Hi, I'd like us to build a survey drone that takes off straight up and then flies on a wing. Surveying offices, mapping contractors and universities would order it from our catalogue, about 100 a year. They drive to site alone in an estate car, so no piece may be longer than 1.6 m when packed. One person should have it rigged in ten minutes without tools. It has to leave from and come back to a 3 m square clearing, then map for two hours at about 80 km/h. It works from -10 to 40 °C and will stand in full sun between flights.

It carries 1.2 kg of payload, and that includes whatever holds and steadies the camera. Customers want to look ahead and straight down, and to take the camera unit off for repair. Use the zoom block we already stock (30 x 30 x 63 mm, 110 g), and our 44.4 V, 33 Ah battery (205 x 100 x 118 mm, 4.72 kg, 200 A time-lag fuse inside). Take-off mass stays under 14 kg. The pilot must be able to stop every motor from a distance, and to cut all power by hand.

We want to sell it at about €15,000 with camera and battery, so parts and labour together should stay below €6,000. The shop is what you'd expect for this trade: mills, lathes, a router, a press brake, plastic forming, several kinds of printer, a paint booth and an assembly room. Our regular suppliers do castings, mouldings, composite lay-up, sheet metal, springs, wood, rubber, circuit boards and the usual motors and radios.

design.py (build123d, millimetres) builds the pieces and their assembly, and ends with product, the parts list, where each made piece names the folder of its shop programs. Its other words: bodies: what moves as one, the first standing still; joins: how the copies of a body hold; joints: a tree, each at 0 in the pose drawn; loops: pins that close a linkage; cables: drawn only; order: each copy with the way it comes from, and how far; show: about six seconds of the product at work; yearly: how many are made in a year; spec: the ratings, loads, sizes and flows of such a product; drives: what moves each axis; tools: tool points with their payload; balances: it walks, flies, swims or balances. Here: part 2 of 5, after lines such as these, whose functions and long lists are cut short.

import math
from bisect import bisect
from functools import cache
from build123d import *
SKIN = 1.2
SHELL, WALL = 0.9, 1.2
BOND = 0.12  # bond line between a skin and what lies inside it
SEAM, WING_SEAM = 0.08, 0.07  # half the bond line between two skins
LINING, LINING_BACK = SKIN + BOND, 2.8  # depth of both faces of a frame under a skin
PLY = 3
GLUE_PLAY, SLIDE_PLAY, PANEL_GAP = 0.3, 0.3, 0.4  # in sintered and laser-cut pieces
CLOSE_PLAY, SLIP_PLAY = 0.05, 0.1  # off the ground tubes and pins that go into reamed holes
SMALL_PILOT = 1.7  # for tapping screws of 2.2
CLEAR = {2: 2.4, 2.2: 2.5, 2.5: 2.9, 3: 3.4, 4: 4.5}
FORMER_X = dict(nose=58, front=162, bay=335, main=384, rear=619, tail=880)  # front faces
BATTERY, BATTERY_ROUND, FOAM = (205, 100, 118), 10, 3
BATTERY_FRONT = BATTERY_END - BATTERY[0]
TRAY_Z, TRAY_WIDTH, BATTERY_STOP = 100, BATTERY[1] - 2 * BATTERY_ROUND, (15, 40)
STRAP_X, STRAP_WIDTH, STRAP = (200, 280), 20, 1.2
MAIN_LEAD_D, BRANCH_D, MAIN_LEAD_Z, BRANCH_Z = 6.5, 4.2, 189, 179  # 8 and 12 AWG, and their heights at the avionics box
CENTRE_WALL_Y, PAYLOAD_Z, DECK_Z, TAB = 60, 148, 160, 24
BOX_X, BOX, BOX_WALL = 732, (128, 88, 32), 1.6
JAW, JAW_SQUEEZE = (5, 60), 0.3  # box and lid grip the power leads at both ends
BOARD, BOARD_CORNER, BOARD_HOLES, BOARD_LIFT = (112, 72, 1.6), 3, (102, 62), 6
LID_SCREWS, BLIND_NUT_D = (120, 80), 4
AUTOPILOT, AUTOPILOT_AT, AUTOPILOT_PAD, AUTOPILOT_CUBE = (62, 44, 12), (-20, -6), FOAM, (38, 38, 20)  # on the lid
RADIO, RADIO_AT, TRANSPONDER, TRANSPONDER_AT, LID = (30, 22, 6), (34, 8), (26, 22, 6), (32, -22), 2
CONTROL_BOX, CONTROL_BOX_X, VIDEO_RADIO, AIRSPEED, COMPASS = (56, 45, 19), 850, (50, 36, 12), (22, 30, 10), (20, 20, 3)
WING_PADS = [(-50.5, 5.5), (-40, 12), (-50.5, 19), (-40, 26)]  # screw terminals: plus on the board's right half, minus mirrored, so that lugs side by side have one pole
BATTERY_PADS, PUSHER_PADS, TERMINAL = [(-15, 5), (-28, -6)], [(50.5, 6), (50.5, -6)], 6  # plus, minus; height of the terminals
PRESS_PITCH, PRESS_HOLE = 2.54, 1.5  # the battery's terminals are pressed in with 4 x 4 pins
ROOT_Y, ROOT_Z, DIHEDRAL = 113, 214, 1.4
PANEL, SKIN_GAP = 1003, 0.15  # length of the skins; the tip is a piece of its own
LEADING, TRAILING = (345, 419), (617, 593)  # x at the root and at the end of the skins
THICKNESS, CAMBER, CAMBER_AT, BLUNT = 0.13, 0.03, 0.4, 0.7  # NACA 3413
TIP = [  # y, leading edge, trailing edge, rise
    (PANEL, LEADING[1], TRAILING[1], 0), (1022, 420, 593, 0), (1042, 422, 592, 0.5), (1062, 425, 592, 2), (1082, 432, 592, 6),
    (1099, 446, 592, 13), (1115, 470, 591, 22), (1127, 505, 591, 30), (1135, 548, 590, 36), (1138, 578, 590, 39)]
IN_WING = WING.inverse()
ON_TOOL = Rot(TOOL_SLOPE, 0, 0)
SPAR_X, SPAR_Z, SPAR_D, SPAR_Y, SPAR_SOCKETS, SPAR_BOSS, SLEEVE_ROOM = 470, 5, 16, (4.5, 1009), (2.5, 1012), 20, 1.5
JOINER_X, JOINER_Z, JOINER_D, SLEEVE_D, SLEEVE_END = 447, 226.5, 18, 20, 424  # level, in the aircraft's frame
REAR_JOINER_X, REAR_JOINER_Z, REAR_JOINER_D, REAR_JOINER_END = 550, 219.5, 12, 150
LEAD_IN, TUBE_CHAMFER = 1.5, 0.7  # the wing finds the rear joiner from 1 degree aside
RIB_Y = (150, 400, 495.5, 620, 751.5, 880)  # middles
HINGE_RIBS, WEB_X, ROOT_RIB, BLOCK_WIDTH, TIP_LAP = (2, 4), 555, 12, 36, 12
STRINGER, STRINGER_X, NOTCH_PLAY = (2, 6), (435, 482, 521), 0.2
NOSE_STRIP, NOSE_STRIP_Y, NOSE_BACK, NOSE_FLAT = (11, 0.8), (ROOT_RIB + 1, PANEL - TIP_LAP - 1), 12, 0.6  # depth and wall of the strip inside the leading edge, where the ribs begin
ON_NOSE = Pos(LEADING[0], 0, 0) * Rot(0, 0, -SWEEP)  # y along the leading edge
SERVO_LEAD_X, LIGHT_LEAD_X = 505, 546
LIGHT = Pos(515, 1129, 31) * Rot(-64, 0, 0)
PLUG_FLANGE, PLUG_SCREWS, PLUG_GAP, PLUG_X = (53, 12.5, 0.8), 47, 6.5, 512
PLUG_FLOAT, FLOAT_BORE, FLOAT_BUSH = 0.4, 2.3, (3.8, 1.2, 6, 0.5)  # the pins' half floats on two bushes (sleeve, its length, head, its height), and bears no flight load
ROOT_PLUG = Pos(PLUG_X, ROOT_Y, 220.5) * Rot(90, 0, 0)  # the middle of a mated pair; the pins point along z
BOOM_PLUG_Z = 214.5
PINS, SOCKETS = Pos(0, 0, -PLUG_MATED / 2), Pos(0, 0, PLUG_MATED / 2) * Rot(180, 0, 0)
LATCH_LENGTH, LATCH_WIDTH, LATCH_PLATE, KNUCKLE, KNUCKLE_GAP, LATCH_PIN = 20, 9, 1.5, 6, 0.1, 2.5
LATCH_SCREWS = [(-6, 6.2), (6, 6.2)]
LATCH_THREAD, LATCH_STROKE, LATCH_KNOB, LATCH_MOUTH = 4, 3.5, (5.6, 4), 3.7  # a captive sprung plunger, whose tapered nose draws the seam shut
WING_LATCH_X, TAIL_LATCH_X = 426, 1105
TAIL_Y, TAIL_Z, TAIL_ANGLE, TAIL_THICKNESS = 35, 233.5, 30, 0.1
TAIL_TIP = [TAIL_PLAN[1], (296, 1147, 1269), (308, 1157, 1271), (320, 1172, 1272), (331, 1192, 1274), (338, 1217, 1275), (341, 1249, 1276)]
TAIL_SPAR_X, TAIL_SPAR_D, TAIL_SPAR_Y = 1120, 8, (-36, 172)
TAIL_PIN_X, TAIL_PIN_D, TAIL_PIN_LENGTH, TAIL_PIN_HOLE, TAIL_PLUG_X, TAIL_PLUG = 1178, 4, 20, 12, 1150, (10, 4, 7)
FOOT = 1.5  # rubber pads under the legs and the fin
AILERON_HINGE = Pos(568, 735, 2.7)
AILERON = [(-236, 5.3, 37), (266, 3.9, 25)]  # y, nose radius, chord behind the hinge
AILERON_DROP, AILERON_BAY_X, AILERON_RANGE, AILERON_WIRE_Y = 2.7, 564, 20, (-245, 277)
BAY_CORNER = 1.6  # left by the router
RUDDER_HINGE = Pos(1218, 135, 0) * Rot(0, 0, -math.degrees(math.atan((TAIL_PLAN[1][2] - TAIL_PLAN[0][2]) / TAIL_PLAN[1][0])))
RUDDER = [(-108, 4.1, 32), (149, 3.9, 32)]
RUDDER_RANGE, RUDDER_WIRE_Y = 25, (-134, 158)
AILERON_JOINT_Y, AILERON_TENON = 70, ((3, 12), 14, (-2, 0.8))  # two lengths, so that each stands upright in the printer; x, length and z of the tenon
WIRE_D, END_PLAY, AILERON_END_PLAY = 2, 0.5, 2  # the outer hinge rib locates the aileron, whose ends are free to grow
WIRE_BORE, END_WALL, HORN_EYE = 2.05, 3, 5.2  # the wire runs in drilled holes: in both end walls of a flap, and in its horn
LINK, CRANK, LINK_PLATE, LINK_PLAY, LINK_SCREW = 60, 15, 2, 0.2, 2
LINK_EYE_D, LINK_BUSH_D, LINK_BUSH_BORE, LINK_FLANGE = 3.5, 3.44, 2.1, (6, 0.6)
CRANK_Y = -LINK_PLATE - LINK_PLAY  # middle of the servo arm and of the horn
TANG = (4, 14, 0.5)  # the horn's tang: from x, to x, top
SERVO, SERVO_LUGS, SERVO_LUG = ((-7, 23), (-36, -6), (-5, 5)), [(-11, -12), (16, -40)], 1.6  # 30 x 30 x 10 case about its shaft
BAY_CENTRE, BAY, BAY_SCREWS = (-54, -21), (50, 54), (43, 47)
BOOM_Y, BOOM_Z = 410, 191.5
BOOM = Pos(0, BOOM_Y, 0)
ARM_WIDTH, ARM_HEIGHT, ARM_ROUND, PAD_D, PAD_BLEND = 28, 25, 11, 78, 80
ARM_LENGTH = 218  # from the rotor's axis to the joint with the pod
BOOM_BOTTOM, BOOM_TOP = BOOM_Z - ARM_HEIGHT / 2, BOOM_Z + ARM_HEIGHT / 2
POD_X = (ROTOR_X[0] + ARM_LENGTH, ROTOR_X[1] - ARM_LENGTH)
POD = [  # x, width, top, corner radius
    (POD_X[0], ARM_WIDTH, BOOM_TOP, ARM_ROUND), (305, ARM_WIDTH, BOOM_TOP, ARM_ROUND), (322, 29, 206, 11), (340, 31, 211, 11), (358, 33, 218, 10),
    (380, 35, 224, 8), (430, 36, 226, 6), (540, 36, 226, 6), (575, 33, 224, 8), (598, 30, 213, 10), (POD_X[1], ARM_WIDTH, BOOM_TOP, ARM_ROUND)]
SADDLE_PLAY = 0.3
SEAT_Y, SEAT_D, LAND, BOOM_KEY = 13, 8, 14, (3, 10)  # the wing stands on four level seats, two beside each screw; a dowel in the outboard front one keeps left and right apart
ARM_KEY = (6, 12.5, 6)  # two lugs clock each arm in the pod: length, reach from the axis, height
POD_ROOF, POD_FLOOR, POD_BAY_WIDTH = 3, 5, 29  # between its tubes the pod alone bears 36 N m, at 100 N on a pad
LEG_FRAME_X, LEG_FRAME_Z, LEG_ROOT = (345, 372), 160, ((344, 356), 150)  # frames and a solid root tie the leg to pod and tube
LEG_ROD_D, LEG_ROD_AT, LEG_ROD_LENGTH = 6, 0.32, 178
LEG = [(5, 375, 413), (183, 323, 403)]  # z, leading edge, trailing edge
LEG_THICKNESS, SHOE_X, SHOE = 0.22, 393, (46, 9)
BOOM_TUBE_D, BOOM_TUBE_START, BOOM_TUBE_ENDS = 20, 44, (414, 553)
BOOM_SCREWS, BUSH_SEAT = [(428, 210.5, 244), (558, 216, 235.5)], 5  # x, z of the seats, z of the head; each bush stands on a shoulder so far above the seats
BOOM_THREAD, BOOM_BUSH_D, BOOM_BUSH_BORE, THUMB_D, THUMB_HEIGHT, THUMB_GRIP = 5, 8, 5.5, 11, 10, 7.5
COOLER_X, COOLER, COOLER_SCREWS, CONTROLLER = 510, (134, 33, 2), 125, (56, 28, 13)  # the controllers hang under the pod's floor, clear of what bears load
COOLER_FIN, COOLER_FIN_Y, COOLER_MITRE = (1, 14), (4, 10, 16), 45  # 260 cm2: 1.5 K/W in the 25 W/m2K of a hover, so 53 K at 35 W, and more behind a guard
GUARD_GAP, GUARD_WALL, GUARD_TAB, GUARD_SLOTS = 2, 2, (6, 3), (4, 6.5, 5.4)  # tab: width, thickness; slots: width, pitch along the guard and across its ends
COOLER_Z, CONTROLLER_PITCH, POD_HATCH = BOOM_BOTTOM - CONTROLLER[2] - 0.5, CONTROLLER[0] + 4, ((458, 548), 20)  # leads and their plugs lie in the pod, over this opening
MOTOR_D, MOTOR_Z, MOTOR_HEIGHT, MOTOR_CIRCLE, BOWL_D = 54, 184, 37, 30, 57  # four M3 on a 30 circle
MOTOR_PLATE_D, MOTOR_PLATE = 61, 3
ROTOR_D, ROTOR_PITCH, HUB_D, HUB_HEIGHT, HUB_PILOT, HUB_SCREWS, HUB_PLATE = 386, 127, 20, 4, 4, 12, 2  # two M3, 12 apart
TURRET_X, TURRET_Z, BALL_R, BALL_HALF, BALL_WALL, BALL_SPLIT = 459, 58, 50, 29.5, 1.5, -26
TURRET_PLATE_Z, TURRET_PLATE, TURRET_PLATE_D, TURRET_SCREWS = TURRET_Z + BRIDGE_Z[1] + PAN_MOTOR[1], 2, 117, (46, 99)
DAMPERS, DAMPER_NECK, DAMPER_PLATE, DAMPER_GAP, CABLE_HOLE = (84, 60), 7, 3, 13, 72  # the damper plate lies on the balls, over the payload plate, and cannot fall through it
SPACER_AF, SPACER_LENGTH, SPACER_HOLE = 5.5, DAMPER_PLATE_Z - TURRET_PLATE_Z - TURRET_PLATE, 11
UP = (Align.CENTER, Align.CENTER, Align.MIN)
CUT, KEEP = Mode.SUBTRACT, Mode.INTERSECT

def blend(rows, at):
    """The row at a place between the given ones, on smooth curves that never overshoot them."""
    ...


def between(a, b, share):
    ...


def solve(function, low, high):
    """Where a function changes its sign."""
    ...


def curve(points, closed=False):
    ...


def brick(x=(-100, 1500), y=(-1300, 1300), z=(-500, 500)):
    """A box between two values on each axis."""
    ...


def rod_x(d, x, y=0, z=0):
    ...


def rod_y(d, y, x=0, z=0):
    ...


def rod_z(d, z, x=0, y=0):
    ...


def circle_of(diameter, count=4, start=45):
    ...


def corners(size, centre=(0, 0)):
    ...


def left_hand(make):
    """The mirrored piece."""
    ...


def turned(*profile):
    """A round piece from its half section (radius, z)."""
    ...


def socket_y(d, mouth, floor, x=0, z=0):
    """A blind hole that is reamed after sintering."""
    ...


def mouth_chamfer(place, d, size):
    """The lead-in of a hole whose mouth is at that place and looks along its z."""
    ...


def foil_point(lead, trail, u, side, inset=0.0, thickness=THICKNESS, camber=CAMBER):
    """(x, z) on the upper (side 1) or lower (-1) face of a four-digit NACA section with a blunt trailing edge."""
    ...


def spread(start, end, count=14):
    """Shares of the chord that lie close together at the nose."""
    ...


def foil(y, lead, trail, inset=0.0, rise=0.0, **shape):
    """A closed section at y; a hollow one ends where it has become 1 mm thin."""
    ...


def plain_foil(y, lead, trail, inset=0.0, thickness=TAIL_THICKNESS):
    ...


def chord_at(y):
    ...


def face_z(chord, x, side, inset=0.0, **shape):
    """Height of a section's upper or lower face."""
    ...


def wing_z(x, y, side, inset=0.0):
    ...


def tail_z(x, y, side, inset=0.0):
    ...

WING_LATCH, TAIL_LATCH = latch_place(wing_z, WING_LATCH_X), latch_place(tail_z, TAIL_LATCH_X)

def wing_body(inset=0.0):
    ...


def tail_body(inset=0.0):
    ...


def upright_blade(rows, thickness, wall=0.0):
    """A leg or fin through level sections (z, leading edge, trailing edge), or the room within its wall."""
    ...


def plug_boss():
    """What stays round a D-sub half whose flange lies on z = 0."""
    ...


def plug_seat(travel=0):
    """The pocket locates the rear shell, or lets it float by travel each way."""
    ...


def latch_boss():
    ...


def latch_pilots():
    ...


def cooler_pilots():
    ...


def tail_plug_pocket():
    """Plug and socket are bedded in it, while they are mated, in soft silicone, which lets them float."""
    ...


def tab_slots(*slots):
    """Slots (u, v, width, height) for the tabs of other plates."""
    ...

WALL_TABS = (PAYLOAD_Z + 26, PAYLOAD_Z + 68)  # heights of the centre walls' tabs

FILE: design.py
def make_battery_tray():
    """Narrower where it lies in the front former, whose neck it would otherwise cut."""
    start, shoulder, end = BATTERY_FRONT - BATTERY_STOP[0], FORMER_X["front"] + PLY, FORMER_X["bay"]
    edge = [(start, BATTERY_STOP[1] / 2), (BATTERY_FRONT, BATTERY_STOP[1] / 2), (shoulder - 13, TRAY_WIDTH / 2), (shoulder, TRAY_WIDTH / 2),
            (shoulder, BATTERY[1] / 2), (end, BATTERY[1] / 2)]
    with BuildPart() as tray:
        with BuildSketch():
            Polygon(*[(x, -y) for x, y in edge], *edge[::-1], align=None)
            with Locations((end, 0)):
                Rectangle(PLY, 2 * TAB, align=(Align.MIN, Align.CENTER))
            with Locations((sum(STRAP_X) / 2, 0)):
                SlotOverall(120, 44, mode=CUT)
        extrude(amount=PLY)
    return tray.part


def make_battery_stop():
    """The pack is pushed into the foam and drops in behind it."""
    with BuildPart() as stop:
        with BuildSketch():
            Rectangle(*BATTERY_STOP, align=(Align.MAX, Align.CENTER))
        extrude(amount=PLY)
    return stop.part


def make_battery_pad():
    with BuildPart() as pad:
        with BuildSketch():
            RectangleRounded(TRAY_WIDTH, 30, 3)
        extrude(amount=FOAM)
    return pad.part


PAYLOAD_X = (FORMER_X["main"] + PLY + 6, 596)
PAYLOAD_TABS = (TURRET_X - 24, TURRET_X + 100)


def make_centre_wall():
    """Drawn in (x, z): carries the wing sleeve, the rear joiner and the payload plate."""
    start, end, bottom = FORMER_X["main"] + PLY, FORMER_X["rear"], PAYLOAD_Z - 9
    with BuildPart() as wall:
        with BuildSketch():
            Polygon((start, bottom), (end, bottom), (end, 236), (JOINER_X + 30, 249), (start, 249), align=None)
            with Locations(*[((start + end) / 2, z) for z in WALL_TABS]):
                Rectangle(end - start + 2 * PLY, TAB)
            with Locations((JOINER_X, JOINER_Z)):
                Circle((SLEEVE_D + GLUE_PLAY) / 2, mode=CUT)
            with Locations((REAR_JOINER_X, REAR_JOINER_Z)):
                Circle((REAR_JOINER_D + SLIDE_PLAY) / 2, mode=CUT)
            with Locations((PLUG_X, ROOT_PLUG.position.Z)):
                SlotOverall(48, 16, mode=CUT)
            with Locations((440, 182), (545, 182)):
                RectangleRounded(84, 38, 14, mode=CUT)
            add(tab_slots(*[(x, PAYLOAD_Z + PLY / 2, TAB, PLY) for x in PAYLOAD_TABS]), mode=CUT)
        extrude(amount=PLY)
    return wall.part


def make_payload_plate():
    with BuildPart() as plate:
        with BuildSketch():
            with Locations((PAYLOAD_X[0], 0)):
                Rectangle(PAYLOAD_X[1] - PAYLOAD_X[0], 2 * CENTRE_WALL_Y, align=(Align.MIN, Align.CENTER))
            with Locations(*[(x, 0) for x in PAYLOAD_TABS]):
                Rectangle(TAB, 2 * (CENTRE_WALL_Y + PLY))
            with Locations((TURRET_X, 0)):
                Circle(CABLE_HOLE / 2, mode=CUT)
            with Locations(*corners(DAMPERS, (TURRET_X, 0))):
                Circle(DAMPER_NECK / 2, mode=CUT)
            with Locations(*corners(TURRET_SCREWS, (TURRET_X, 0))):
                Circle(SPACER_HOLE / 2, mode=CUT)
        extrude(amount=PLY)
    return plate.part


def make_avionics_deck():
    start, end = FORMER_X["rear"] + PLY, FORMER_X["tail"]
    with BuildPart() as deck:
        with BuildSketch():
            Polygon((start, -54), (796, -48), (end, -32), (end, 32), (796, 48), (start, 54), align=None)
            with Locations((start - PLY / 2, 0)):
                Rectangle(PLY, 2 * TAB)
            with Locations((end + PLY / 2, 0)):
                Rectangle(PLY, TAB)
            with Locations((BOX_X, 0)):
                RectangleRounded(64, 56, 12, mode=CUT)
            with Locations((644, 0)):
                SlotOverall(70, 22, rotation=90, mode=CUT)
            with Locations((CONTROL_BOX_X - CONTROL_BOX[0] / 2 - 10, 0)):
                SlotOverall(40, 14, rotation=90, mode=CUT)  # the pusher controller's leads
            with Locations(*corners(BOARD_HOLES, (BOX_X, 0))):
                Circle((BLIND_NUT_D + GLUE_PLAY) / 2, mode=CUT)
        extrude(amount=PLY)
    return deck.part


# ---------------------------------------------------------------- avionics
BRANCH_LEVEL, JAW_GAP = BRANCH_Z - DECK_Z - PLY, BRANCH_D - JAW_SQUEEZE  # over the box's underside


def jaws(z):
    """One at each end of the box; they stand out from its walls."""
    x = BOX[0] / 2 - BOX_WALL
    return [brick((side * x, side * (x + JAW[0])), (-JAW[1] / 2, JAW[1] / 2), z) for side in (1, -1)]


def make_avionics_box():
    length, width, height = BOX
    sill = BRANCH_LEVEL - JAW_GAP / 2
    with BuildPart() as box:
        with BuildSketch():
            RectangleRounded(length, width, 4)
        extrude(amount=height)
        with BuildSketch(Plane.XY.offset(BOX_WALL)):
            RectangleRounded(length - 2 * BOX_WALL, width - 2 * BOX_WALL, 4 - BOX_WALL)
            with Locations(*corners(LID_SCREWS)):
                Circle(3.2, mode=CUT)
        extrude(amount=height, mode=CUT)
        with Locations(*corners(BOARD_HOLES)):
            Cylinder(3.5, BOARD_LIFT, align=UP)
            Hole(CLEAR[3] / 2)
        add([rod_z(SMALL_PILOT, (height - 7, height), x, y) for x, y in corners(LID_SCREWS)], mode=CUT)
        add(brick((-length, length), (-JAW[1] / 2 - 0.5, JAW[1] / 2 + 0.5), (sill, height + 1)), mode=CUT)  # cable ways fore and aft
        add(jaws((sill - 4, sill)))
        with GridLocations(12, 0, 5, 1):
            Box(5, 46, 2 * BOX_WALL + 1, mode=CUT)  # vents over the hole in the deck
    return box.part


def make_avionics_lid():
    with BuildPart() as lid:
        with BuildSketch():
            RectangleRounded(*BOX[:2], 4)
            with Locations(*corners(LID_SCREWS)):
                Circle(CLEAR[2.2] / 2, mode=CUT)
            with Locations((10, 30)):
                SlotOverall(72, 12, mode=CUT)
        extrude(amount=LID)
        add(jaws((BRANCH_LEVEL + JAW_GAP / 2 - BOX[2], LID)))
        with BuildSketch(Plane.YZ):
            with Locations(*[(y, MAIN_LEAD_Z - DECK_Z - PLY - BOX[2] - MAIN_LEAD_D) for _, y in BATTERY_PADS]):
                SlotCenterToCenter(2 * MAIN_LEAD_D, MAIN_LEAD_D - JAW_SQUEEZE, rotation=90)
        extrude(amount=-BOX[0], mode=CUT)
    return lid.part


def press_pins(at):
    return [(at[0] + PRESS_PITCH * (i - 1.5), at[1] + PRESS_PITCH * (j - 1.5)) for i in range(4) for j in range(4)]


def make_power_board():
    """M3 screws pass at its corners and under the branch terminals."""
    with BuildPart() as board:
        with BuildSketch():
            RectangleRounded(*BOARD[:2], BOARD_CORNER)
            with Locations(*corners(BOARD_HOLES), *PUSHER_PADS, *[(x, side * y) for x, y in WING_PADS for side in (1, -1)]):
                Circle(1.6, mode=CUT)
            with Locations(*[pin for at in BATTERY_PADS for pin in press_pins(at)]):
                Circle(PRESS_HOLE / 2, mode=CUT)
        extrude(amount=BOARD[2])
    return board.part


def make_autopilot_pad():
    with BuildPart() as pad:
        with BuildSketch():
            RectangleRounded(AUTOPILOT[0] - 4, AUTOPILOT[1] - 4, 3)
            RectangleRounded(34, 18, 3, mode=CUT)
        extrude(amount=AUTOPILOT_PAD)
    return pad.part


# ================================================================ wing, in the wing's frame
BOOM_AT = (BOOM_Y - ROOT_Y) / math.cos(math.radians(DIHEDRAL))  # the boom's middle along the wing
BOOM_PLUG = BOOM * Pos(PLUG_X, 0, BOOM_PLUG_Z)
AILERON_Y = AILERON_HINGE.position.Y
AILERON_BAY_Y = AILERON_Y + AILERON[0][0] - AILERON_END_PLAY
SERVO_WINDOW = (AILERON_HINGE.position.X + BAY_CENTRE[0], AILERON_Y + BAY_CENTRE[1])
BOOM_WINDOW = (PLUG_FLANGE[0] + 4, PLUG_FLANGE[1] + 4)
KEY_PLACE = BOOM * Pos(BOOM_SCREWS[0][0], SEAT_Y, BOOM_SCREWS[0][1] - BOOM_KEY[1] / 2)
WINDOW_ROUND, BUSH_HOLE_D = 3, BOOM_BUSH_D + 1


def bush_hole_y(z, aside=0):
    """Where a boom bush, or a seat beside it, passes the wing at that height."""
    return (IN_WING * Pos(0, BOOM_Y + aside, z)).position.Y


def boom_holes(side):
    """In the upper (1) or lower skin: for both bushes, and underneath for the four seats too."""
    return [(x, bush_hole_y(ends[side > 0], aside)) for aside in (0, -SEAT_Y, SEAT_Y)[:2 - side] for x, *ends in BOOM_SCREWS]


def skin_section(y, side):
    def face(inset):
        point = lambda u: foil_point(*chord_at(y), u, side, inset)
        height = lambda u: side * point(u)[1] - WING_SEAM
        shares = spread(solve(height, 0, 0.1), solve(height, 0.3, 1) if inset else 1, 20)
        return [Vector(x, y, z) for x, z in map(point, shares)]

    outer, inner = face(0), face(SKIN)
    for point in (outer[0], inner[0], inner[-1]):
        point.Z = side * WING_SEAM
    heel = Vector(outer[-1].X, y, side * WING_SEAM)
    return Wire([curve(outer), Edge.make_line(outer[-1], heel), Edge.make_line(heel, inner[-1]), curve(inner[::-1]), Edge.make_line(inner[0], outer[0])])


def wing_skin(side):
    """The upper (1) or lower (-1) skin; the two meet in the chord plane."""
    with BuildPart() as skin:
        add(Solid.make_loft([skin_section(y, side) for y in (SKIN_GAP, PANEL - SKIN_GAP)], ruled=True))
        with BuildSketch():
            with Locations((AILERON_BAY_X, AILERON_BAY_Y)):
                RectangleRounded(100, PANEL, BAY_CORNER, align=(Align.MIN, Align.MIN))
            with Locations(*boom_holes(side)):
                Circle(BUSH_HOLE_D / 2)
            if side < 0:
                with Locations(SERVO_WINDOW):
                    RectangleRounded(*BAY, WINDOW_ROUND)
                with Locations((PLUG_X, bush_hole_y(BOOM_PLUG_Z))):
                    RectangleRounded(*BOOM_WINDOW, WINDOW_ROUND)
            else:
                with Locations(*[(WING_LATCH_X + x, y) for x, y in LATCH_SCREWS]):
                    Circle(1.5)
        extrude(amount=40, both=True, mode=CUT)
    with BuildPart() as sloping:
        with Locations(ON_TOOL):
            add(skin.part)
    return sloping.part


@cache
def make_right_upper_skin():
    return wing_skin(1)


@cache
def make_right_lower_skin():
    return wing_skin(-1)


def make_left_upper_skin():
    return left_hand(make_right_upper_skin)


def make_left_lower_skin():
    return left_hand(make_right_lower_skin)


def nose_body(inset):
    """The inside of the wing, with y along the leading edge; its flat crest leaves room for the glue that the seam squeezes out."""
    return (ON_NOSE.inverse() * wing_body(inset)) & brick((inset + NOSE_FLAT, 30))


@cache
def make_right_nose_strip():
    """Both skins lap on it at the leading edge."""
    depth, wall = NOSE_STRIP
    with BuildPart() as strip:
        add(nose_body(LINING))
        add(brick((-1, depth), (NOSE_STRIP_Y[0] + 1, NOSE_STRIP_Y[1])), mode=KEEP)
        add(nose_body(LINING + wall), mode=CUT)
    return strip.part


def make_left_nose_strip():
    return left_hand(make_right_nose_strip)


def stringer_top(x, y):
    return min(wing_z(x + side * STRINGER[0] / 2, y, 1, LINING) for side in (1, -1))


STRINGER_START = BOOM_AT + BLOCK_WIDTH / 2 + BOND
STRINGER_ENDS = (PANEL - TIP_LAP - BOND, PANEL - TIP_LAP - BOND, SERVO_WINDOW[1] - BAY[1] / 2 - 3.2)  # at the tip, and at the servo frame


def stringer(number):
    """Drawn in (y, z): it butts on the boom block, and its notches take those of the ribs."""
    x, (thickness, depth) = STRINGER_X[number], STRINGER
    top = [(y, stringer_top(x, y)) for y in (between(STRINGER_START, STRINGER_ENDS[number], k / 8) for k in range(9))]
    bottom = [(y, z - depth) for y, z in top]
    with BuildPart() as comb:
        with BuildSketch():
            with BuildLine():
                Spline(*top)
                Line(top[-1], bottom[-1])
                Spline(*bottom[::-1])
                Line(bottom[0], top[0])
            make_face()
            with Locations(*[(y, stringer_top(x, y) - depth / 2 + BOND) for y in RIB_Y if STRINGER_START < y < STRINGER_ENDS[number]]):
                Rectangle(PLY + NOTCH_PLAY, depth, align=(Align.CENTER, Align.MAX), mode=CUT)
        extrude(amount=thickness / 2, both=True)
    return comb.part


def make_front_stringer():
    return stringer(0)


def make_middle_stringer():
    return stringer(1)


def make_rear_stringer():
    return stringer(2)


def sleeve_way(d, beyond=0):
    return IN_WING * rod_y(d, (100, SLEEVE_END + beyond), JOINER_X, JOINER_Z)


def spar_way(d):
    return rod_y(d, SPAR_SOCKETS, SPAR_X, SPAR_Z)


@cache
def make_right_root_rib():
    """Closes the root, and carries sleeve, spar, rear joiner, plug and latch."""
    lead, trail = chord_at(0)
    rear_boss = IN_WING * rod_y(REAR_JOINER_D + 3, (ROOT_Y + 2, REAR_JOINER_END + 2), REAR_JOINER_X, REAR_JOINER_Z)
    with BuildPart() as room:
        add(wing_body(LINING_BACK))
        add(brick((lead + 9, trail - 30), (SPAR_SOCKETS[0], ROOT_RIB + 1)), mode=KEEP)
        add([sleeve_way(SLEEVE_D + 5), spar_way(SPAR_D + 4), IN_WING * ROOT_PLUG * PINS * plug_boss(), WING_LATCH * latch_boss()], mode=CUT)
    with BuildPart() as rib:
        add(wing_body(LINING))
        add(brick((lead + 7, trail - 28), (0, ROOT_RIB)), mode=KEEP)
        add(room.part, mode=CUT)
        add([rear_boss, rod_y(SPAR_D + 4, (ROOT_RIB - 1, SPAR_BOSS), SPAR_X, SPAR_Z)])
        add([sleeve_way(SLEEVE_D + GLUE_PLAY), socket_y(SPAR_D, SPAR_BOSS + 1, SPAR_SOCKETS[0], SPAR_X, SPAR_Z), IN_WING * ROOT_PLUG * PINS * plug_seat(PLUG_FLOAT)], mode=CUT)
        add(IN_WING * socket_y(REAR_JOINER_D, 100, REAR_JOINER_END, REAR_JOINER_X, REAR_JOINER_Z), mode=CUT)
        add(mouth_chamfer(IN_WING * Pos(REAR_JOINER_X, ROOT_Y, REAR_JOINER_Z) * Rot(90, 0, 0), REAR_JOINER_D, LEAD_IN), mode=CUT)
        with Locations(WING_LATCH):
            add(latch_pilots(), mode=CUT)
    return rib.part


def make_left_root_rib():
    return left_hand(make_right_root_rib)

@cache
def make_right_boom_block():
    """Two ribs with the bushes, the boom's seats, the sleeve's end and the boom's socket between them."""
    start, end = BOOM_AT - BLOCK_WIDTH / 2, BOOM_AT + BLOCK_WIDTH / 2
    socket = IN_WING * BOOM_PLUG * SOCKETS
    with BuildPart() as room:
        add(brick(y=(start + 2, end - 2)))
        add([sleeve_way(SLEEVE_D + 3, 5), spar_way(SPAR_D + 3), socket * plug_boss()], mode=CUT)
        add([socket * brick((side * 21, side * 28), (-20, 20), (-2, 2)) for side in (1, -1)], mode=CUT)
        for x, *_ in BOOM_SCREWS:
            add([IN_WING * rod_z(BOOM_BUSH_D + 5, (200, 260), x, BOOM_Y), brick((x - 3, x + 3))], mode=CUT)
    with BuildPart() as block:
        add(wing_body(LINING))
        add(brick((chord_at(end)[0] + NOSE_BACK, 580), (start, end)), mode=KEEP)
        add(room.part, mode=CUT)
        add([IN_WING * rod_z(SEAT_D, (z, z + 9), x, BOOM_Y + side * SEAT_Y) for x, z, _ in BOOM_SCREWS for side in (1, -1)])
        add([IN_WING * socket_y(SLEEVE_D, 100, SLEEVE_END + SLEEVE_ROOM, JOINER_X, JOINER_Z), spar_way(SPAR_D + GLUE_PLAY - SLIP_PLAY), socket * plug_seat()], mode=CUT)
        for x, z, _ in BOOM_SCREWS:
            add([IN_WING * rod_z(BOOM_BUSH_D + GLUE_PLAY, (z + BUSH_SEAT, 260), x, BOOM_Y), IN_WING * rod_z(BOOM_BUSH_BORE, (200, 260), x, BOOM_Y)], mode=CUT)
        add(IN_WING * KEY_PLACE * rod_z(BOOM_KEY[0] + SLIDE_PLAY, (0, BOOM_KEY[1] + 1)), mode=CUT)
        for y in (start - 1, end - 2.5):
            with BuildSketch(Plane.XZ.offset(-y)):
                with Locations((PLUG_X, 8.5)):
                    SlotOverall(44, 11)
                with Locations((404, 4)):
                    SlotOverall(26, 12)
            extrude(amount=-3.5, mode=CUT)
    return block.part


def make_left_boom_block():
    return left_hand(make_right_boom_block)


def make_front_bush():
    return tube(BOOM_BUSH_D, BOOM_BUSH_BORE, BOOM_SCREWS[0][2] - BOOM_SCREWS[0][1] - BUSH_SEAT)


def make_rear_bush():
    return tube(BOOM_BUSH_D, BOOM_BUSH_BORE, BOOM_SCREWS[1][2] - BOOM_SCREWS[1][1] - BUSH_SEAT)


def boom_screw(number):
    length, r, shank = BOOM_SCREWS[number][2] - BOOM_SCREWS[number][1] + THUMB_GRIP, THUMB_D / 2, BOOM_THREAD / 2
    return turned((0, -length), (shank - 0.5, -length), (shank, 0.5 - length), (shank, 0), (r, 0), (r, THUMB_HEIGHT - 0.8), (r - 0.8, THUMB_HEIGHT), (0, THUMB_HEIGHT))


def make_front_boom_screw():
    return boom_screw(0)


def make_rear_boom_screw():
    return boom_screw(1)


def rib(number):
    """A plywood rib in (x, z), about its middle plane."""
    y, hinge = RIB_Y[number], AILERON_HINGE.position
    chord = chord_at(y + PLY / 2)
    middle = lambda x: (face_z(chord, x, 1) + face_z(chord, x, -1)) / 2
    end = chord[1] - 28 if y < AILERON_BAY_Y - PLY else WEB_X + PLY * (number in HINGE_RIBS)
    with BuildPart() as part:
        with BuildSketch():
            add(Face(Plane.XZ.offset(-y).to_local_coords(foil(y, *chord, LINING))))
            with Locations((chord[0] + NOSE_BACK, 0)):
                Rectangle(end - chord[0] - NOSE_BACK, 100, align=(Align.MIN, Align.CENTER), mode=KEEP)
            if number in HINGE_RIBS:
                with Locations((hinge.X - 6, hinge.Z)):
                    SlotCenterToCenter(12, 6.4)
                with Locations((hinge.X, hinge.Z)):
                    Circle(WIRE_BORE / 2, mode=CUT)
            with Locations((SPAR_X, SPAR_Z)):
                Circle(SPAR_D / 2, mode=CUT)
            if y < BOOM_AT:
                with Locations((JOINER_X, (JOINER_Z - ROOT_Z) / math.cos(math.radians(DIHEDRAL)) - y * math.tan(math.radians(DIHEDRAL)))):
                    Circle(SLEEVE_D / 2 + GLUE_PLAY, mode=CUT)
                with Locations((PLUG_X, middle(PLUG_X))):
                    SlotOverall(50, 12, mode=CUT)
                with Locations((chord[0] + 42, middle(chord[0] + 42))):
                    SlotOverall(40, 10, mode=CUT)
            else:
                with Locations((SERVO_LEAD_X, middle(SERVO_LEAD_X))):
                    SlotOverall(22, 7, mode=CUT)
                with Locations((LIGHT_LEAD_X, middle(LIGHT_LEAD_X))):
                    Circle(2, mode=CUT)
                with Locations(*[(x, stringer_top(x, y) - STRINGER[1] / 2) for x, last in zip(STRINGER_X, STRINGER_ENDS) if y < last]):
                    Rectangle(STRINGER[0] + NOTCH_PLAY, STRINGER[1], align=(Align.CENTER, Align.MIN), mode=CUT)
        extrude(amount=PLY / 2, both=True)
    return part.part


def make_inner_rib():
    return rib(0)


def make_boom_rib():
    return rib(1)


def make_inner_hinge_rib():
    return rib(2)


def make_middle_rib():
    return rib(3)


def make_outer_hinge_rib():
    return rib(4)


def make_outer_rib():
    return rib(5)


def web(start, end):
    """The rear web in (y, z); it closes the aileron bay, and is of the skins' plastic, so that it grows with them."""
    x = WEB_X + PLY
    with BuildPart() as part:
        with BuildSketch():
            Polygon(*[(y, wing_z(x, y, side, LINING)) for y, side in ((start, -1), (end, -1), (end, 1), (start, 1))], align=None)
        extrude(amount=PLY / 2, both=True)
    return part.part


def make_inner_web():
    return web(RIB_Y[HINGE_RIBS[0]] + PLY / 2, RIB_Y[HINGE_RIBS[1]] - PLY / 2)


def make_outer_web():
    return web(RIB_Y[HINGE_RIBS[1]] + PLY / 2, PANEL)


@cache
def make_right_wing_tip():
    def body(inset, rows):
        return Solid.make_loft([foil(y, lead, trail, inset, rise) for y, lead, trail, rise in rows])

    def lap(inset, y):
        return Solid.make_loft([foil(at, *chord_at(PANEL), inset) for at in y], ruled=True)

    hinge = AILERON_HINGE.position
    with BuildPart() as plug:
        add(lap(LINING, (PANEL - TIP_LAP, PANEL + 0.5)))
        add(brick((LEADING[1] + 7, WEB_X - 0.5)), mode=KEEP)
    with BuildPart() as mouth:
        add(lap(LINING + WALL, (PANEL - TIP_LAP - 1, PANEL + 4)))
        add(brick((LEADING[1] + 9, WEB_X - 2)), mode=KEEP)
        add(spar_way(SPAR_D + 8), mode=CUT)
    with BuildPart() as room:
        add(body(WALL, [(y, lead + 0.1 * rise + 1, trail, rise) for y, lead, trail, rise in TIP[:-3]]))
        add(brick((0, hinge.X - 4), (PANEL + 2, 1102)), mode=KEEP)
        add([rod_y(SPAR_D + 8, (PANEL, SPAR_SOCKETS[1] + 2), SPAR_X, SPAR_Z)], mode=CUT)
    with BuildPart() as tip:
        add(body(0, TIP))
        add(plug.part)
        add(room.part, mode=CUT)
        add(mouth.part, mode=CUT)
        add(socket_y(SPAR_D, PANEL - TIP_LAP - 1, SPAR_SOCKETS[1], SPAR_X, SPAR_Z), mode=CUT)
        add(rod_y(WIRE_D + GLUE_PLAY, (PANEL, AILERON_Y + AILERON_WIRE_Y[1] + 1), hinge.X, hinge.Z), mode=CUT)
        add([LIGHT * rod_z(5 + GLUE_PLAY, (-8, 20)), LIGHT * rod_z(4, (-34, 0))], mode=CUT)
    return tip.part


def make_left_wing_tip():
    return left_hand(make_right_wing_tip)


# ================================================================ control surfaces and servo bays, in the frame of the horn
def control_surface(rows, drop, notch=None, solid=None):
    """A hollow flap with a round nose about its hinge wire."""
    def body(inset, ends):
        sections = []
        for y in ends:
            _, r, chord = (between(a, b, (y - rows[0][0]) / (rows[1][0] - rows[0][0])) for a, b in zip(*rows))
            r, share = r - inset, 1 - 2.2 * inset / (r - BLUNT) * 0.5
            top, bottom = (Vector(0.13 * r, y, side * 0.99 * r) for side in (1, -1))
            heels = [Vector(chord * share, y, side * (0.5 if inset else BLUNT) - drop * share) for side in (1, -1)]
            sections.append(Wire([Edge.make_three_point_arc(top, (-r, y, 0), bottom), *map(Edge.make_line, (bottom, heels[1], heels[0]), (heels[1], heels[0], top))]))
        return Solid.make_loft(sections, ruled=True)

    start, end = rows[0][0], rows[1][0]
    with BuildPart() as room:
        add(body(SHELL, (start + END_WALL, end - END_WALL)))
        add(brick((TANG[0] - 1.5, 50), (CRANK_Y - 3, CRANK_Y + 3)), mode=CUT)
        if notch:
            add([brick((-9, 8), (notch - 6, notch + 6)), brick(y=solid)], mode=CUT)
    with BuildPart() as flap:
        add(body(0, (start, end)))
        add(room.part, mode=CUT)
        add([rod_y(WIRE_BORE, (start, end)), rod_y(WIRE_D + SLIDE_PLAY, (start + END_WALL, end - END_WALL))], mode=CUT)
        eye, slot = (HORN_EYE + GLUE_PLAY) / 2, [CRANK_Y + side * (LINK_PLATE + GLUE_PLAY) / 2 for side in (-1, 1)]
        add([rod_y(2 * eye, slot), brick((-eye, 0), slot, (-20, 0)), brick((0, TANG[1] + GLUE_PLAY / 2), slot, (-20, TANG[2]))], mode=CUT)
        add([rod_y(4, (y - 4, y + 4), 6, -drop / 6) for y in (start, end)], mode=CUT)  # powder leaves by both ends
        if notch:
            add(brick((-9, 4.5), (notch - PLY / 2 - END_PLAY, notch + PLY / 2 + END_PLAY)), mode=CUT)
    return flap.part


@cache
def aileron():
    return control_surface(AILERON, AILERON_DROP, RIB_Y[HINGE_RIBS[1]] - AILERON_Y, (AILERON_JOINT_Y - AILERON_TENON[1] - 2, AILERON_JOINT_Y + 2))


def aileron_tenon(play=0.0):
    (x0, x1), length, (z0, z1) = AILERON_TENON
    return brick((x0 - play, x1 + play), (AILERON_JOINT_Y - length - 2 * play, AILERON_JOINT_Y + 1), (z0 - play, z1 + play))


def make_right_aileron():
    with BuildPart() as flap:
        add(aileron())
        add(brick(y=(-PANEL, AILERON_JOINT_Y)), mode=KEEP)
        add(aileron_tenon(GLUE_PLAY / 2), mode=CUT)
    return flap.part


def make_right_aileron_end():
    with BuildPart() as flap:
        add(aileron())
        add(brick(y=(AILERON_JOINT_Y, PANEL)), mode=KEEP)
        add(aileron_tenon())
    return flap.part


def make_left_aileron():
    return left_hand(make_right_aileron)


def make_left_aileron_end():
    return left_hand(make_right_aileron_end)


@cache
def make_right_ruddervator():
    return control_surface(RUDDER, 0)


def make_left_ruddervator():
    return left_hand(make_right_ruddervator)


def make_horn():
    """Drawn in (x, z) about the hinge; its eye runs on the wire, so that the link's force passes no sintered hole."""
    with BuildPart() as horn:
        with BuildSketch():
            Polygon((0, TANG[2]), (0, -HORN_EYE / 2 + 0.1), (TANG[0], -HORN_EYE / 2 + 0.1), (TANG[0], -6.5), (-2.1, 2.1 - CRANK), (2.1, -2.1 - CRANK), (TANG[1], -5.5), (TANG[1], TANG[2]), align=None)
            Circle(HORN_EYE / 2)
            Circle(WIRE_BORE / 2, mode=CUT)
            with Locations((0, -CRANK)):
                Circle(3.2)
                Circle(LINK_SCREW / 2, mode=CUT)
        extrude(amount=LINK_PLATE / 2, both=True)
    return horn.part


def make_link():
    with BuildPart() as link:
        with BuildSketch():
            SlotCenterToCenter(LINK, 7)
            with GridLocations(LINK, 0, 2, 1):
                Circle(LINK_EYE_D / 2, mode=CUT)
        extrude(amount=LINK_PLATE / 2, both=True)
    return link.part


def make_link_bush():
    """Its flange keeps the link on."""
    bore, journal, flange, length = LINK_BUSH_BORE / 2, LINK_BUSH_D / 2, LINK_FLANGE[0] / 2, LINK_PLATE + 2 * LINK_PLAY
    return turned((bore, 0), (journal, 0), (journal, length), (flange, length), (flange, length + LINK_FLANGE[1]), (bore, length + LINK_FLANGE[1]))


def bay_prism(grow, z=(-30, 30)):
    with BuildPart() as prism:
        with BuildSketch(Plane.XY.offset(z[0])):
            with Locations(BAY_CENTRE):
                RectangleRounded(BAY[0] + 2 * grow, BAY[1] + 2 * grow, max(WINDOW_ROUND + grow, 1))
        extrude(amount=z[1] - z[0])
    return prism.part


def bay_posts():
    """Posts for the cover's four screws and the servo's two, tied to the frame."""
    posts = [rod_z(6.4, (-30, 30), x, y) for x, y in corners(BAY_SCREWS, BAY_CENTRE)]
    posts += [brick((x, x + math.copysign(5, x - BAY_CENTRE[0])), (y, y + math.copysign(5, y - BAY_CENTRE[1]))) for x, y in corners(BAY_SCREWS, BAY_CENTRE)]
    (x1, y1), (x2, y2) = SERVO_LUGS
    return [*posts, brick((x1 - LINK - 10, x1 - LINK + 3.5), (y1 - 3.5, y1 + 3.5), (SERVO_LUG / 2, 30)), brick((x2 - LINK - 3.5, x2 - LINK + 3.5), (y2 - 10, y2 + 3.5), (SERVO_LUG / 2, 30))]


def cover_seats(hinge, height):
    """(x, y, z) of the flats under the cover's screw heads."""
    spots = [(x, y, (hinge * Pos(x, y, 0)).position) for x, y in corners(BAY_SCREWS, BAY_CENTRE)]
    return [(x, y, round(height(p.X, p.Y, -1) - p.Z - 0.3, 1)) for x, y, p in spots]


WING_COVER_SEATS, TAIL_COVER_SEATS = cover_seats(AILERON_HINGE, wing_z), cover_seats(RUDDER_HINGE, tail_z)


def bay_holes(seats):
    return [*(rod_z(SMALL_PILOT, (z, z + 7.5), x, y) for x, y, z in seats), *(rod_z(SMALL_PILOT, (0, 6.2), x - LINK, y) for x, y in SERVO_LUGS)]


def servo_cover(body, hinge, seats, thickness):
    with BuildPart() as cover:
        add(body())
        add(hinge * bay_prism(-PANEL_GAP, (-30, -2)), mode=KEEP)
        with Locations(hinge):
            add([rod_z(5, (z, z + 1), x, y) for x, y, z in seats])
        add(body(thickness), mode=CUT)
        with Locations(hinge):
            add([rod_z(CLEAR[2.2], (-30, 0), x, y) for x, y, _ in seats], mode=CUT)
            add(brick((-LINK - 9, -LINK + 9), (CRANK_Y - 1.8, CRANK_Y + 1.8)), mode=CUT)
    return cover.part


@cache
def make_right_wing_cover():
    return servo_cover(wing_body, AILERON_HINGE, WING_COVER_SEATS, LINING)


def make_left_wing_cover():
    return left_hand(make_right_wing_cover)


@cache
def make_right_tail_cover():
    return servo_cover(tail_body, RUDDER_HINGE, TAIL_COVER_SEATS, LINING)


def make_left_tail_cover():
    return left_hand(make_right_tail_cover)


@cache
def make_right_servo_frame():
    """Lies between the skins, with a lip for the cover."""
    with BuildPart() as room:
        add(bay_prism(1.5))
        add(brick(z=(-30, -4.2)), mode=CUT)
        add(bay_prism(-1.5))
        add(bay_posts(), mode=CUT)
    with BuildPart() as frame:
        add(wing_body(LINING))
        add(AILERON_HINGE * bay_prism(3), mode=KEEP)
        with Locations(AILERON_HINGE):
            add(room.part, mode=CUT)
            add([*bay_holes(WING_COVER_SEATS), rod_y(7, (-60, -40), SERVO_LEAD_X - AILERON_HINGE.position.X + 5, 2)], mode=CUT)
    return frame.part


def make_left_servo_frame():
    return left_hand(make_right_servo_frame)


# ================================================================ tail panels, in the tail's frame
@cache
def make_right_tail_panel():
    def tip_room(y, lead, trail):
        start, end = lead + 4, trail - 18
        return plain_foil(y - 1, start, end, thickness=(TAIL_THICKNESS * (trail - lead) - 2 * WALL - 0.6) / (end - start))

    nose = RUDDER[0][1] + 0.6
    with BuildPart() as bay:
        add(bay_prism(2))
        add(bay_prism(-1.5), mode=CUT)
        add(bay_posts())
    with BuildPart() as room:
        add(tail_body(WALL))
        add(Solid.make_loft([tip_room(*row) for row in TAIL_TIP[:4]]))
        add([brick(y=(-1, 2.5)), RUDDER_HINGE * brick((-nose - WALL, 100)), RUDDER_HINGE * bay.part], mode=CUT)
        add([rod_y(TAIL_SPAR_D + 3, (0, 18), TAIL_SPAR_X), rod_y(TAIL_PIN_D + 4, (0, 12), TAIL_PIN_X), TAIL_LATCH * latch_boss()], mode=CUT)
        add(brick((TAIL_PLUG_X - 7, TAIL_PLUG_X + 7), (0, TAIL_PLUG[2]), (-4, 4)), mode=CUT)
        for y, width in ((62, WALL), (TAIL_SPAR_Y[1] - 6, 8)):  # ribs on the spar
            add(brick((TAIL_SPAR_X - 7, TAIL_SPAR_X + 7), (y, y + width)), mode=CUT)
        add(brick((TAIL_SPAR_X + 18, TAIL_SPAR_X + 20), (TAIL_SPAR_Y[1] - 6, 250)), mode=CUT)  # web beyond the spar
    with BuildPart() as recess:
        add(RUDDER_HINGE * bay_prism(0, (-30, -2)))
        add(tail_body(LINING), mode=CUT)
    with BuildPart() as panel:
        add([tail_body(), Solid.make_loft([plain_foil(*row) for row in TAIL_TIP])])
        add(room.part, mode=CUT)
        add(recess.part, mode=CUT)
        with Locations(RUDDER_HINGE):
            add(brick((-nose, 100), (RUDDER[0][0] - END_PLAY, RUDDER[1][0] + END_PLAY)), mode=CUT)
            add(rod_y(WIRE_D + GLUE_PLAY, (RUDDER_WIRE_Y[0] - 10, RUDDER_WIRE_Y[1])), mode=CUT)
            add([*bay_holes(TAIL_COVER_SEATS), rod_y(7, (-60, -40), -58)], mode=CUT)
        add([rod_y(TAIL_SPAR_D + GLUE_PLAY, (-1, TAIL_SPAR_Y[1]), TAIL_SPAR_X), rod_y(TAIL_PIN_D + GLUE_PLAY, (-1, TAIL_PIN_LENGTH / 2), TAIL_PIN_X), tail_plug_pocket()], mode=CUT)
        add([rod_y(8, (-1, 4), x) for x in (1060, 1080)], mode=CUT)  # powder holes
        with Locations(TAIL_LATCH):
            add(latch_pilots(), mode=CUT)
    return panel.part


def make_left_tail_panel():
    return left_hand(make_right_tail_panel)


def latch_leaf(bore):
    """Lies on z = 0 beside the seam, which runs along x; two leaves and a plunger make a latch."""
    half, r = LATCH_LENGTH / 2, KNUCKLE / 2
    with BuildPart() as leaf:
        with BuildSketch() as plan:
            Polygon((-half, -r), (-KNUCKLE_GAP, -r), (-KNUCKLE_GAP, r + 0.2), (half, r + 0.2), (half, LATCH_WIDTH), (-half, LATCH_WIDTH), align=None)
            fillet(plan.vertices().filter_by(lambda v: abs(v.X) < 1 or v.Y > KNUCKLE), 1.3)
            with Locations(*LATCH_SCREWS):
                Circle(CLEAR[2.2] / 2, mode=CUT)
        extrude(amount=KNUCKLE)
        add([brick(y=(r + 0.5, 20), z=(LATCH_PLATE, 20)), brick((-KNUCKLE_GAP, 20), z=(LATCH_PLATE, 20))], mode=CUT)
        add(rod_x(bore, (-LATCH_LENGTH, LATCH_LENGTH), z=KNUCKLE / 2), mode=CUT)
    return leaf.part


def make_latch_eye():
    with BuildPart() as leaf:
        add(latch_leaf(LATCH_PIN))
        add(mouth_chamfer(Pos(-KNUCKLE_GAP, 0, KNUCKLE / 2) * Rot(0, 90, 0), LATCH_PIN, (LATCH_MOUTH - LATCH_PIN) / 2), mode=CUT)
    return leaf.part


def make_latch_nut():
    return latch_leaf(LATCH_THREAD)


# ================================================================ booms
LEAD_LIP_D = BOOM_TUBE_D - 4  # keeps the motor leads off the cut ends of the carbon tubes


def arm_body(inset=0.0):
    """Pad and arm about the rotor's axis, the arm along +x."""
    half = ARM_HEIGHT / 2 - inset
    with BuildPart() as arm:
        with BuildSketch() as plan:
            Circle(PAD_D / 2 - inset)
            Rectangle(ARM_LENGTH, ARM_WIDTH - 2 * inset, align=(Align.MIN, Align.CENTER))
            fillet(plan.vertices().filter_by(lambda v: 0 < v.X < PAD_D and abs(v.Y) > 1), PAD_BLEND + inset)
        extrude(amount=half, both=True)
        fillet(arm.edges().filter_by(lambda e: abs(e.center().Z) > half - 0.1 and e.center().X < ARM_LENGTH - 1), ARM_ROUND - inset)
    return arm.part


def make_boom_arm():
    """The motor stands in the pad's bowl, on a plate that bears up against the bowl's wall."""
    seat = MOTOR_Z - BOOM_Z
    with BuildPart() as room:
        add(arm_body(WALL))
        add([rod_z(BOWL_D + 2 * WALL, (-20, 20)), rod_z(MOTOR_PLATE_D + 3, (-20, seat + 2))], mode=CUT)
        for start, end in ((BOOM_TUBE_START - 2, BOOM_TUBE_START + 14), (ARM_LENGTH - 12, ARM_LENGTH + 1)):
            add(rod_x(BOOM_TUBE_D + 4, (start, end)), mode=CUT)
        add([brick((x, x + 2)) for x in (BOOM_TUBE_START + 12, ARM_LENGTH - 2)], mode=CUT)
    with BuildPart() as arm:
        add(arm_body())
        add(room.part, mode=CUT)
        add([rod_z(BOWL_D, (-20, 20)), rod_z(MOTOR_PLATE_D + GLUE_PLAY, (-20, seat))], mode=CUT)
        add([rod_x(BOOM_TUBE_D + GLUE_PLAY, (BOOM_TUBE_START, ARM_LENGTH)), rod_x(LEAD_LIP_D, (BOOM_TUBE_START - 3, ARM_LENGTH))], mode=CUT)
        add(brick((BOWL_D / 2 - 3, BOOM_TUBE_START - 4), (-6, 6), (seat, seat + 9)), mode=CUT)  # motor leads
        length, reach, height = ARM_KEY
        add([brick((ARM_LENGTH - 1, ARM_LENGTH + length), (side * (BOOM_TUBE_D / 2 + GLUE_PLAY), side * reach), (-height / 2, height / 2)) for side in (1, -1)])
    return arm.part


def make_motor_plate():
    with BuildPart() as plate:
        with BuildSketch():
            Circle(MOTOR_PLATE_D / 2)
            Circle(7, mode=CUT)
            with Locations(*circle_of(MOTOR_CIRCLE)):
                Circle(CLEAR[3] / 2, mode=CUT)
            with Locations(*circle_of(38, start=0)):
                Circle(5.5, mode=CUT)  # cooling air
        extrude(amount=-MOTOR_PLATE)
    return plate.part


def pod_body(inset=0.0):
    with BuildPart() as pod:
        for k in range(19):
            x = between(*POD_X, k / 18)
            width, top, radius = blend(POD, x)
            with BuildSketch(Plane.YZ.offset(x)):
                with Locations((0, (top + BOOM_BOTTOM) / 2)):
                    RectangleRounded(width - 2 * inset, top - BOOM_BOTTOM - 2 * inset, radius - inset)
        loft()
    return pod.part


def saddle(clear):
    """The wing's underside over the boom, for either hand."""
    chord = chord_at(BOOM_AT - BLOCK_WIDTH / 2)
    height = ROOT_Z + (BOOM_AT - BLOCK_WIDTH / 2) * math.sin(math.radians(DIHEDRAL))
    points = [(x, z + height) for x, z in (foil_point(*chord, u, -1, -clear) for u in spread(0, 1))]
    with BuildPart() as wing:
        with BuildSketch(Plane.XZ):
            with BuildLine():
                Spline(*points)
                Polyline(points[-1], (points[-1][0], 260), (points[0][0], 260), points[0])
            make_face()
        extrude(amount=30, both=True)
    return wing.part


def leg_axis():
    """On the sole, with z up the leg's thickest line."""
    (low, *foot), (high, *root) = LEG
    start, way = Vector(between(*foot, LEG_ROD_AT), 0, low), Vector(between(*root, LEG_ROD_AT) - between(*foot, LEG_ROD_AT), 0, high - low)
    return Location(Plane(start - way * ((low - FOOT - 1) / way.Z), x_dir=(0, 1, 0), z_dir=way))


def controller_bay():
    """Hangs under the pod's floor, with a ramp at each end; the cooler closes it."""
    start, end, half = COOLER_X - COOLER[0] / 2, COOLER_X + COOLER[0] / 2, COOLER[1] / 2
    with BuildPart() as bay:
        with BuildSketch(Plane.XZ):
            Polygon((start - 22, BOOM_Z - 4), (start - 1, COOLER_Z), (end + 1, COOLER_Z), (end + 16, BOOM_Z - 4), align=None)
        extrude(amount=half, both=True)
        with BuildSketch(Plane.XY.offset(COOLER_Z)):
            Polygon((start - 22, -half), (end, -half), (end + 16, 3 - half), (end + 16, half - 3), (end, half), (start - 22, half), align=None)
        extrude(amount=30, mode=KEEP)
    return bay.part


def make_boom_pod():
    """Saddle, leg and controller bay; one piece serves left and right, and the place of its dowel tells them apart."""
    plug = Pos(PLUG_X, 0, BOOM_PLUG_Z) * PINS
    front, rear = BOOM_TUBE_ENDS
    middle = (front - 12, rear + 12)
    key_length, key_reach, key_height = ARM_KEY
    key_ends = [(POD_X[0] - 1, POD_X[0] + key_length + GLUE_PLAY), (POD_X[1] + 1, POD_X[1] - key_length - GLUE_PLAY)]
    with BuildPart() as roof:
        add(saddle(SADDLE_PLAY + POD_ROOF))
        add(brick(middle), mode=KEEP)
    with BuildPart() as room:
        add(pod_body(WALL))
        add(upright_blade([(LEG[0][0] + 3, *LEG[0][1:]), LEG[1]], LEG_THICKNESS, WALL))
        add(saddle(SADDLE_PLAY + WALL), mode=CUT)
        add(roof.part, mode=CUT)
        add([brick(middle, (side * POD_BAY_WIDTH / 2, side * 30)) for side in (1, -1)], mode=CUT)
        add([brick((x, x + 2), z=(LEG_FRAME_Z, 260)) for x in LEG_FRAME_X], mode=CUT)
        add([brick(LEG_ROOT[0], z=(LEG_ROOT[1], BOOM_Z - 4)), leg_axis() * rod_z(LEG_ROD_D + GLUE_PLAY + 2 * WALL, (0, LEG_ROD_LENGTH))], mode=CUT)
        for start, end, wall in ((POD_X[0] - 1, POD_X[0] + 12, POD_X[0]), (front - 12, front + 2, front - 2), (rear - 2, rear + 12, rear), (POD_X[1] - 12, POD_X[1] + 1, POD_X[1] - 2)):
            add([rod_x(BOOM_TUBE_D + 4, (start, end), z=BOOM_Z), brick((wall, wall + 2))], mode=CUT)
        add([brick((start, end + math.copysign(2, end - start)), z=(BOOM_Z - key_height, BOOM_Z + key_height)) for start, end in key_ends], mode=CUT)
        add([brick((x - LAND / 2, x + LAND / 2), z=(z - 10, 260)) for x, z, _ in BOOM_SCREWS], mode=CUT)
        add([plug * plug_boss(), brick((front - 1, middle[1]), z=(170, BOOM_BOTTOM + POD_FLOOR))], mode=CUT)
    with BuildPart() as pod:
        add([pod_body(), controller_bay()])
        add(upright_blade(LEG, LEG_THICKNESS))
        with BuildSketch(Plane.XY.offset(FOOT)):
            with Locations((SHOE_X, 0)):
                SlotOverall(*SHOE)
        extrude(amount=LEG[0][0] - FOOT)
        add(saddle(SADDLE_PLAY), mode=CUT)
        add(room.part, mode=CUT)
        for x, z, _ in BOOM_SCREWS:
            add([brick((x - LAND / 2 + 1, x + LAND / 2 - 1), z=(z, z + 9)), rod_z(BOOM_THREAD + 1, (z - 9, z), x)], mode=CUT)
        add([side * KEY_PLACE * rod_z(BOOM_KEY[0] + GLUE_PLAY, (0, BOOM_KEY[1])) for side in (BOOM.inverse(), Pos(0, -2 * SEAT_Y, 0) * BOOM.inverse())], mode=CUT)
        add([rod_x(BOOM_TUBE_D + GLUE_PLAY, ends, z=BOOM_Z) for ends in ((POD_X[0], front), (rear, POD_X[1]))], mode=CUT)
        add([rod_x(LEAD_LIP_D, ends, z=BOOM_Z) for ends in ((front - 1, front + 3), (rear - 3, rear + 1))], mode=CUT)
        half = (key_height + NOTCH_PLAY) / 2
        add([brick(ends, (-key_reach - NOTCH_PLAY, key_reach + NOTCH_PLAY), (BOOM_Z - half, BOOM_Z + half)) for ends in key_ends], mode=CUT)
        add([plug * plug_seat(PLUG_FLOAT), leg_axis() * rod_z(LEG_ROD_D + GLUE_PLAY, (-3, LEG_ROD_LENGTH))], mode=CUT)
        add(brick(POD_HATCH[0], (-POD_HATCH[1] / 2, POD_HATCH[1] / 2), (170, BOOM_BOTTOM + POD_FLOOR + 1)), mode=CUT)
        with Locations((COOLER_X, 0, COOLER_Z)):
            Box(CONTROLLER_PITCH + CONTROLLER[0] + 1, CONTROLLER[1] + 1, BOOM_BOTTOM - COOLER_Z, align=UP, mode=CUT)
            add(cooler_pilots(), mode=CUT)
    return pod.part


def cooler_section():
    """Corners (y, z) of the heat sink profile, whose back is z = 0."""
    half, base, (fin, height) = COOLER[1] / 2, COOLER[2], COOLER_FIN
    fins = sorted(side * y for y in COOLER_FIN_Y for side in (1, -1))
    comb = [(y + u * fin / 2, -base - v * height) for y in fins for u, v in ((-1, 0), (-1, 1), (1, 1), (1, 0))]
    return [(-half, 0), *comb[1:-1], (half, 0)]


def make_cooler():
    """Cover of a controller bay, and the controllers' heat sink; its fins run with the air, and their fronts slope back."""
    half, depth = COOLER[0] / 2, COOLER[2] + COOLER_FIN[1]
    with BuildPart() as sink:
        with BuildSketch(Plane.YZ):
            Polygon(*cooler_section(), align=None)
        extrude(amount=half, both=True)
        with BuildSketch(Plane.XZ):
            Polygon((-half, 0), (-half, -depth), (depth * math.tan(math.radians(COOLER_MITRE)) - half, -depth), align=None)
        extrude(amount=COOLER[1], both=True, mode=CUT)
        with GridLocations(COOLER_SCREWS, 0, 2, 1):
            Hole(CLEAR[2.2] / 2)
    return sink.part


def make_cooler_guard():
    """Keeps hands off a pod's hot fins; the cooler's screws hold it by a tab at each end, between the middle fins."""
    (length, width, base), (tab, thick), (slot, pitch, end_pitch) = COOLER, GUARD_TAB, GUARD_SLOTS
    x, y, floor = length / 2 + GUARD_GAP, width / 2 + GUARD_GAP, -base - COOLER_FIN[1] - GUARD_GAP
    heights = (floor + 2, -3)  # of the slots in sides and ends
    with BuildPart() as guard:
        add(brick((-x - GUARD_WALL, x + GUARD_WALL), (-y - GUARD_WALL, y + GUARD_WALL), (floor - GUARD_WALL, 0)))
        add(brick((-x, x), (-y, y), (floor, 1)), mode=CUT)
        for k in range(-8, 9):
            ends = (k * pitch - slot / 2, k * pitch + slot / 2)
            add([brick(ends, z=heights), *(brick(ends, (side * 3.5, side * (y - 2)), (floor - 5, floor + 1)) for side in (1, -1))], mode=CUT)
        add([brick(y=(side * (k * end_pitch - slot / 2), side * (k * end_pitch + slot / 2)), z=heights) for k in (1, 2, 3) for side in (1, -1)], mode=CUT)
        for side in (1, -1):
            at = side * COOLER_SCREWS / 2
            add(brick((at - side * 3.5, side * (x + 1)), (-tab / 2, tab / 2), (-base - thick, -base)))
            add([rod_z(CLEAR[2.2], (-base - thick - 1, 0), at), rod_z(5, (floor - 5, floor + 1), at)], mode=CUT)  # the screw goes in through the floor
    return guard.part


def make_foot_pad():
    with BuildPart() as pad:
        with BuildSketch():
            SlotOverall(SHOE[0] - 2, SHOE[1] - 3)
        extrude(amount=FOOT)
    return pad.part


def make_propeller_plate():
    with BuildPart() as plate:
        with BuildSketch():
            Circle(HUB_D / 2)
            with GridLocations(HUB_SCREWS, 0, 2, 1):
                Circle(CLEAR[3] / 2, mode=CUT)
        extrude(amount=HUB_PLATE)
    return plate.part


# ================================================================ camera turret; the camera looks along -x
def ball(radius):
    return Solid.make_sphere(radius, Plane((0, 0, 0), x_dir=(-1, 0, -3), z_dir=(0, 1, 0)))


def motor_holes(motor):
    return circle_of(motor[2])
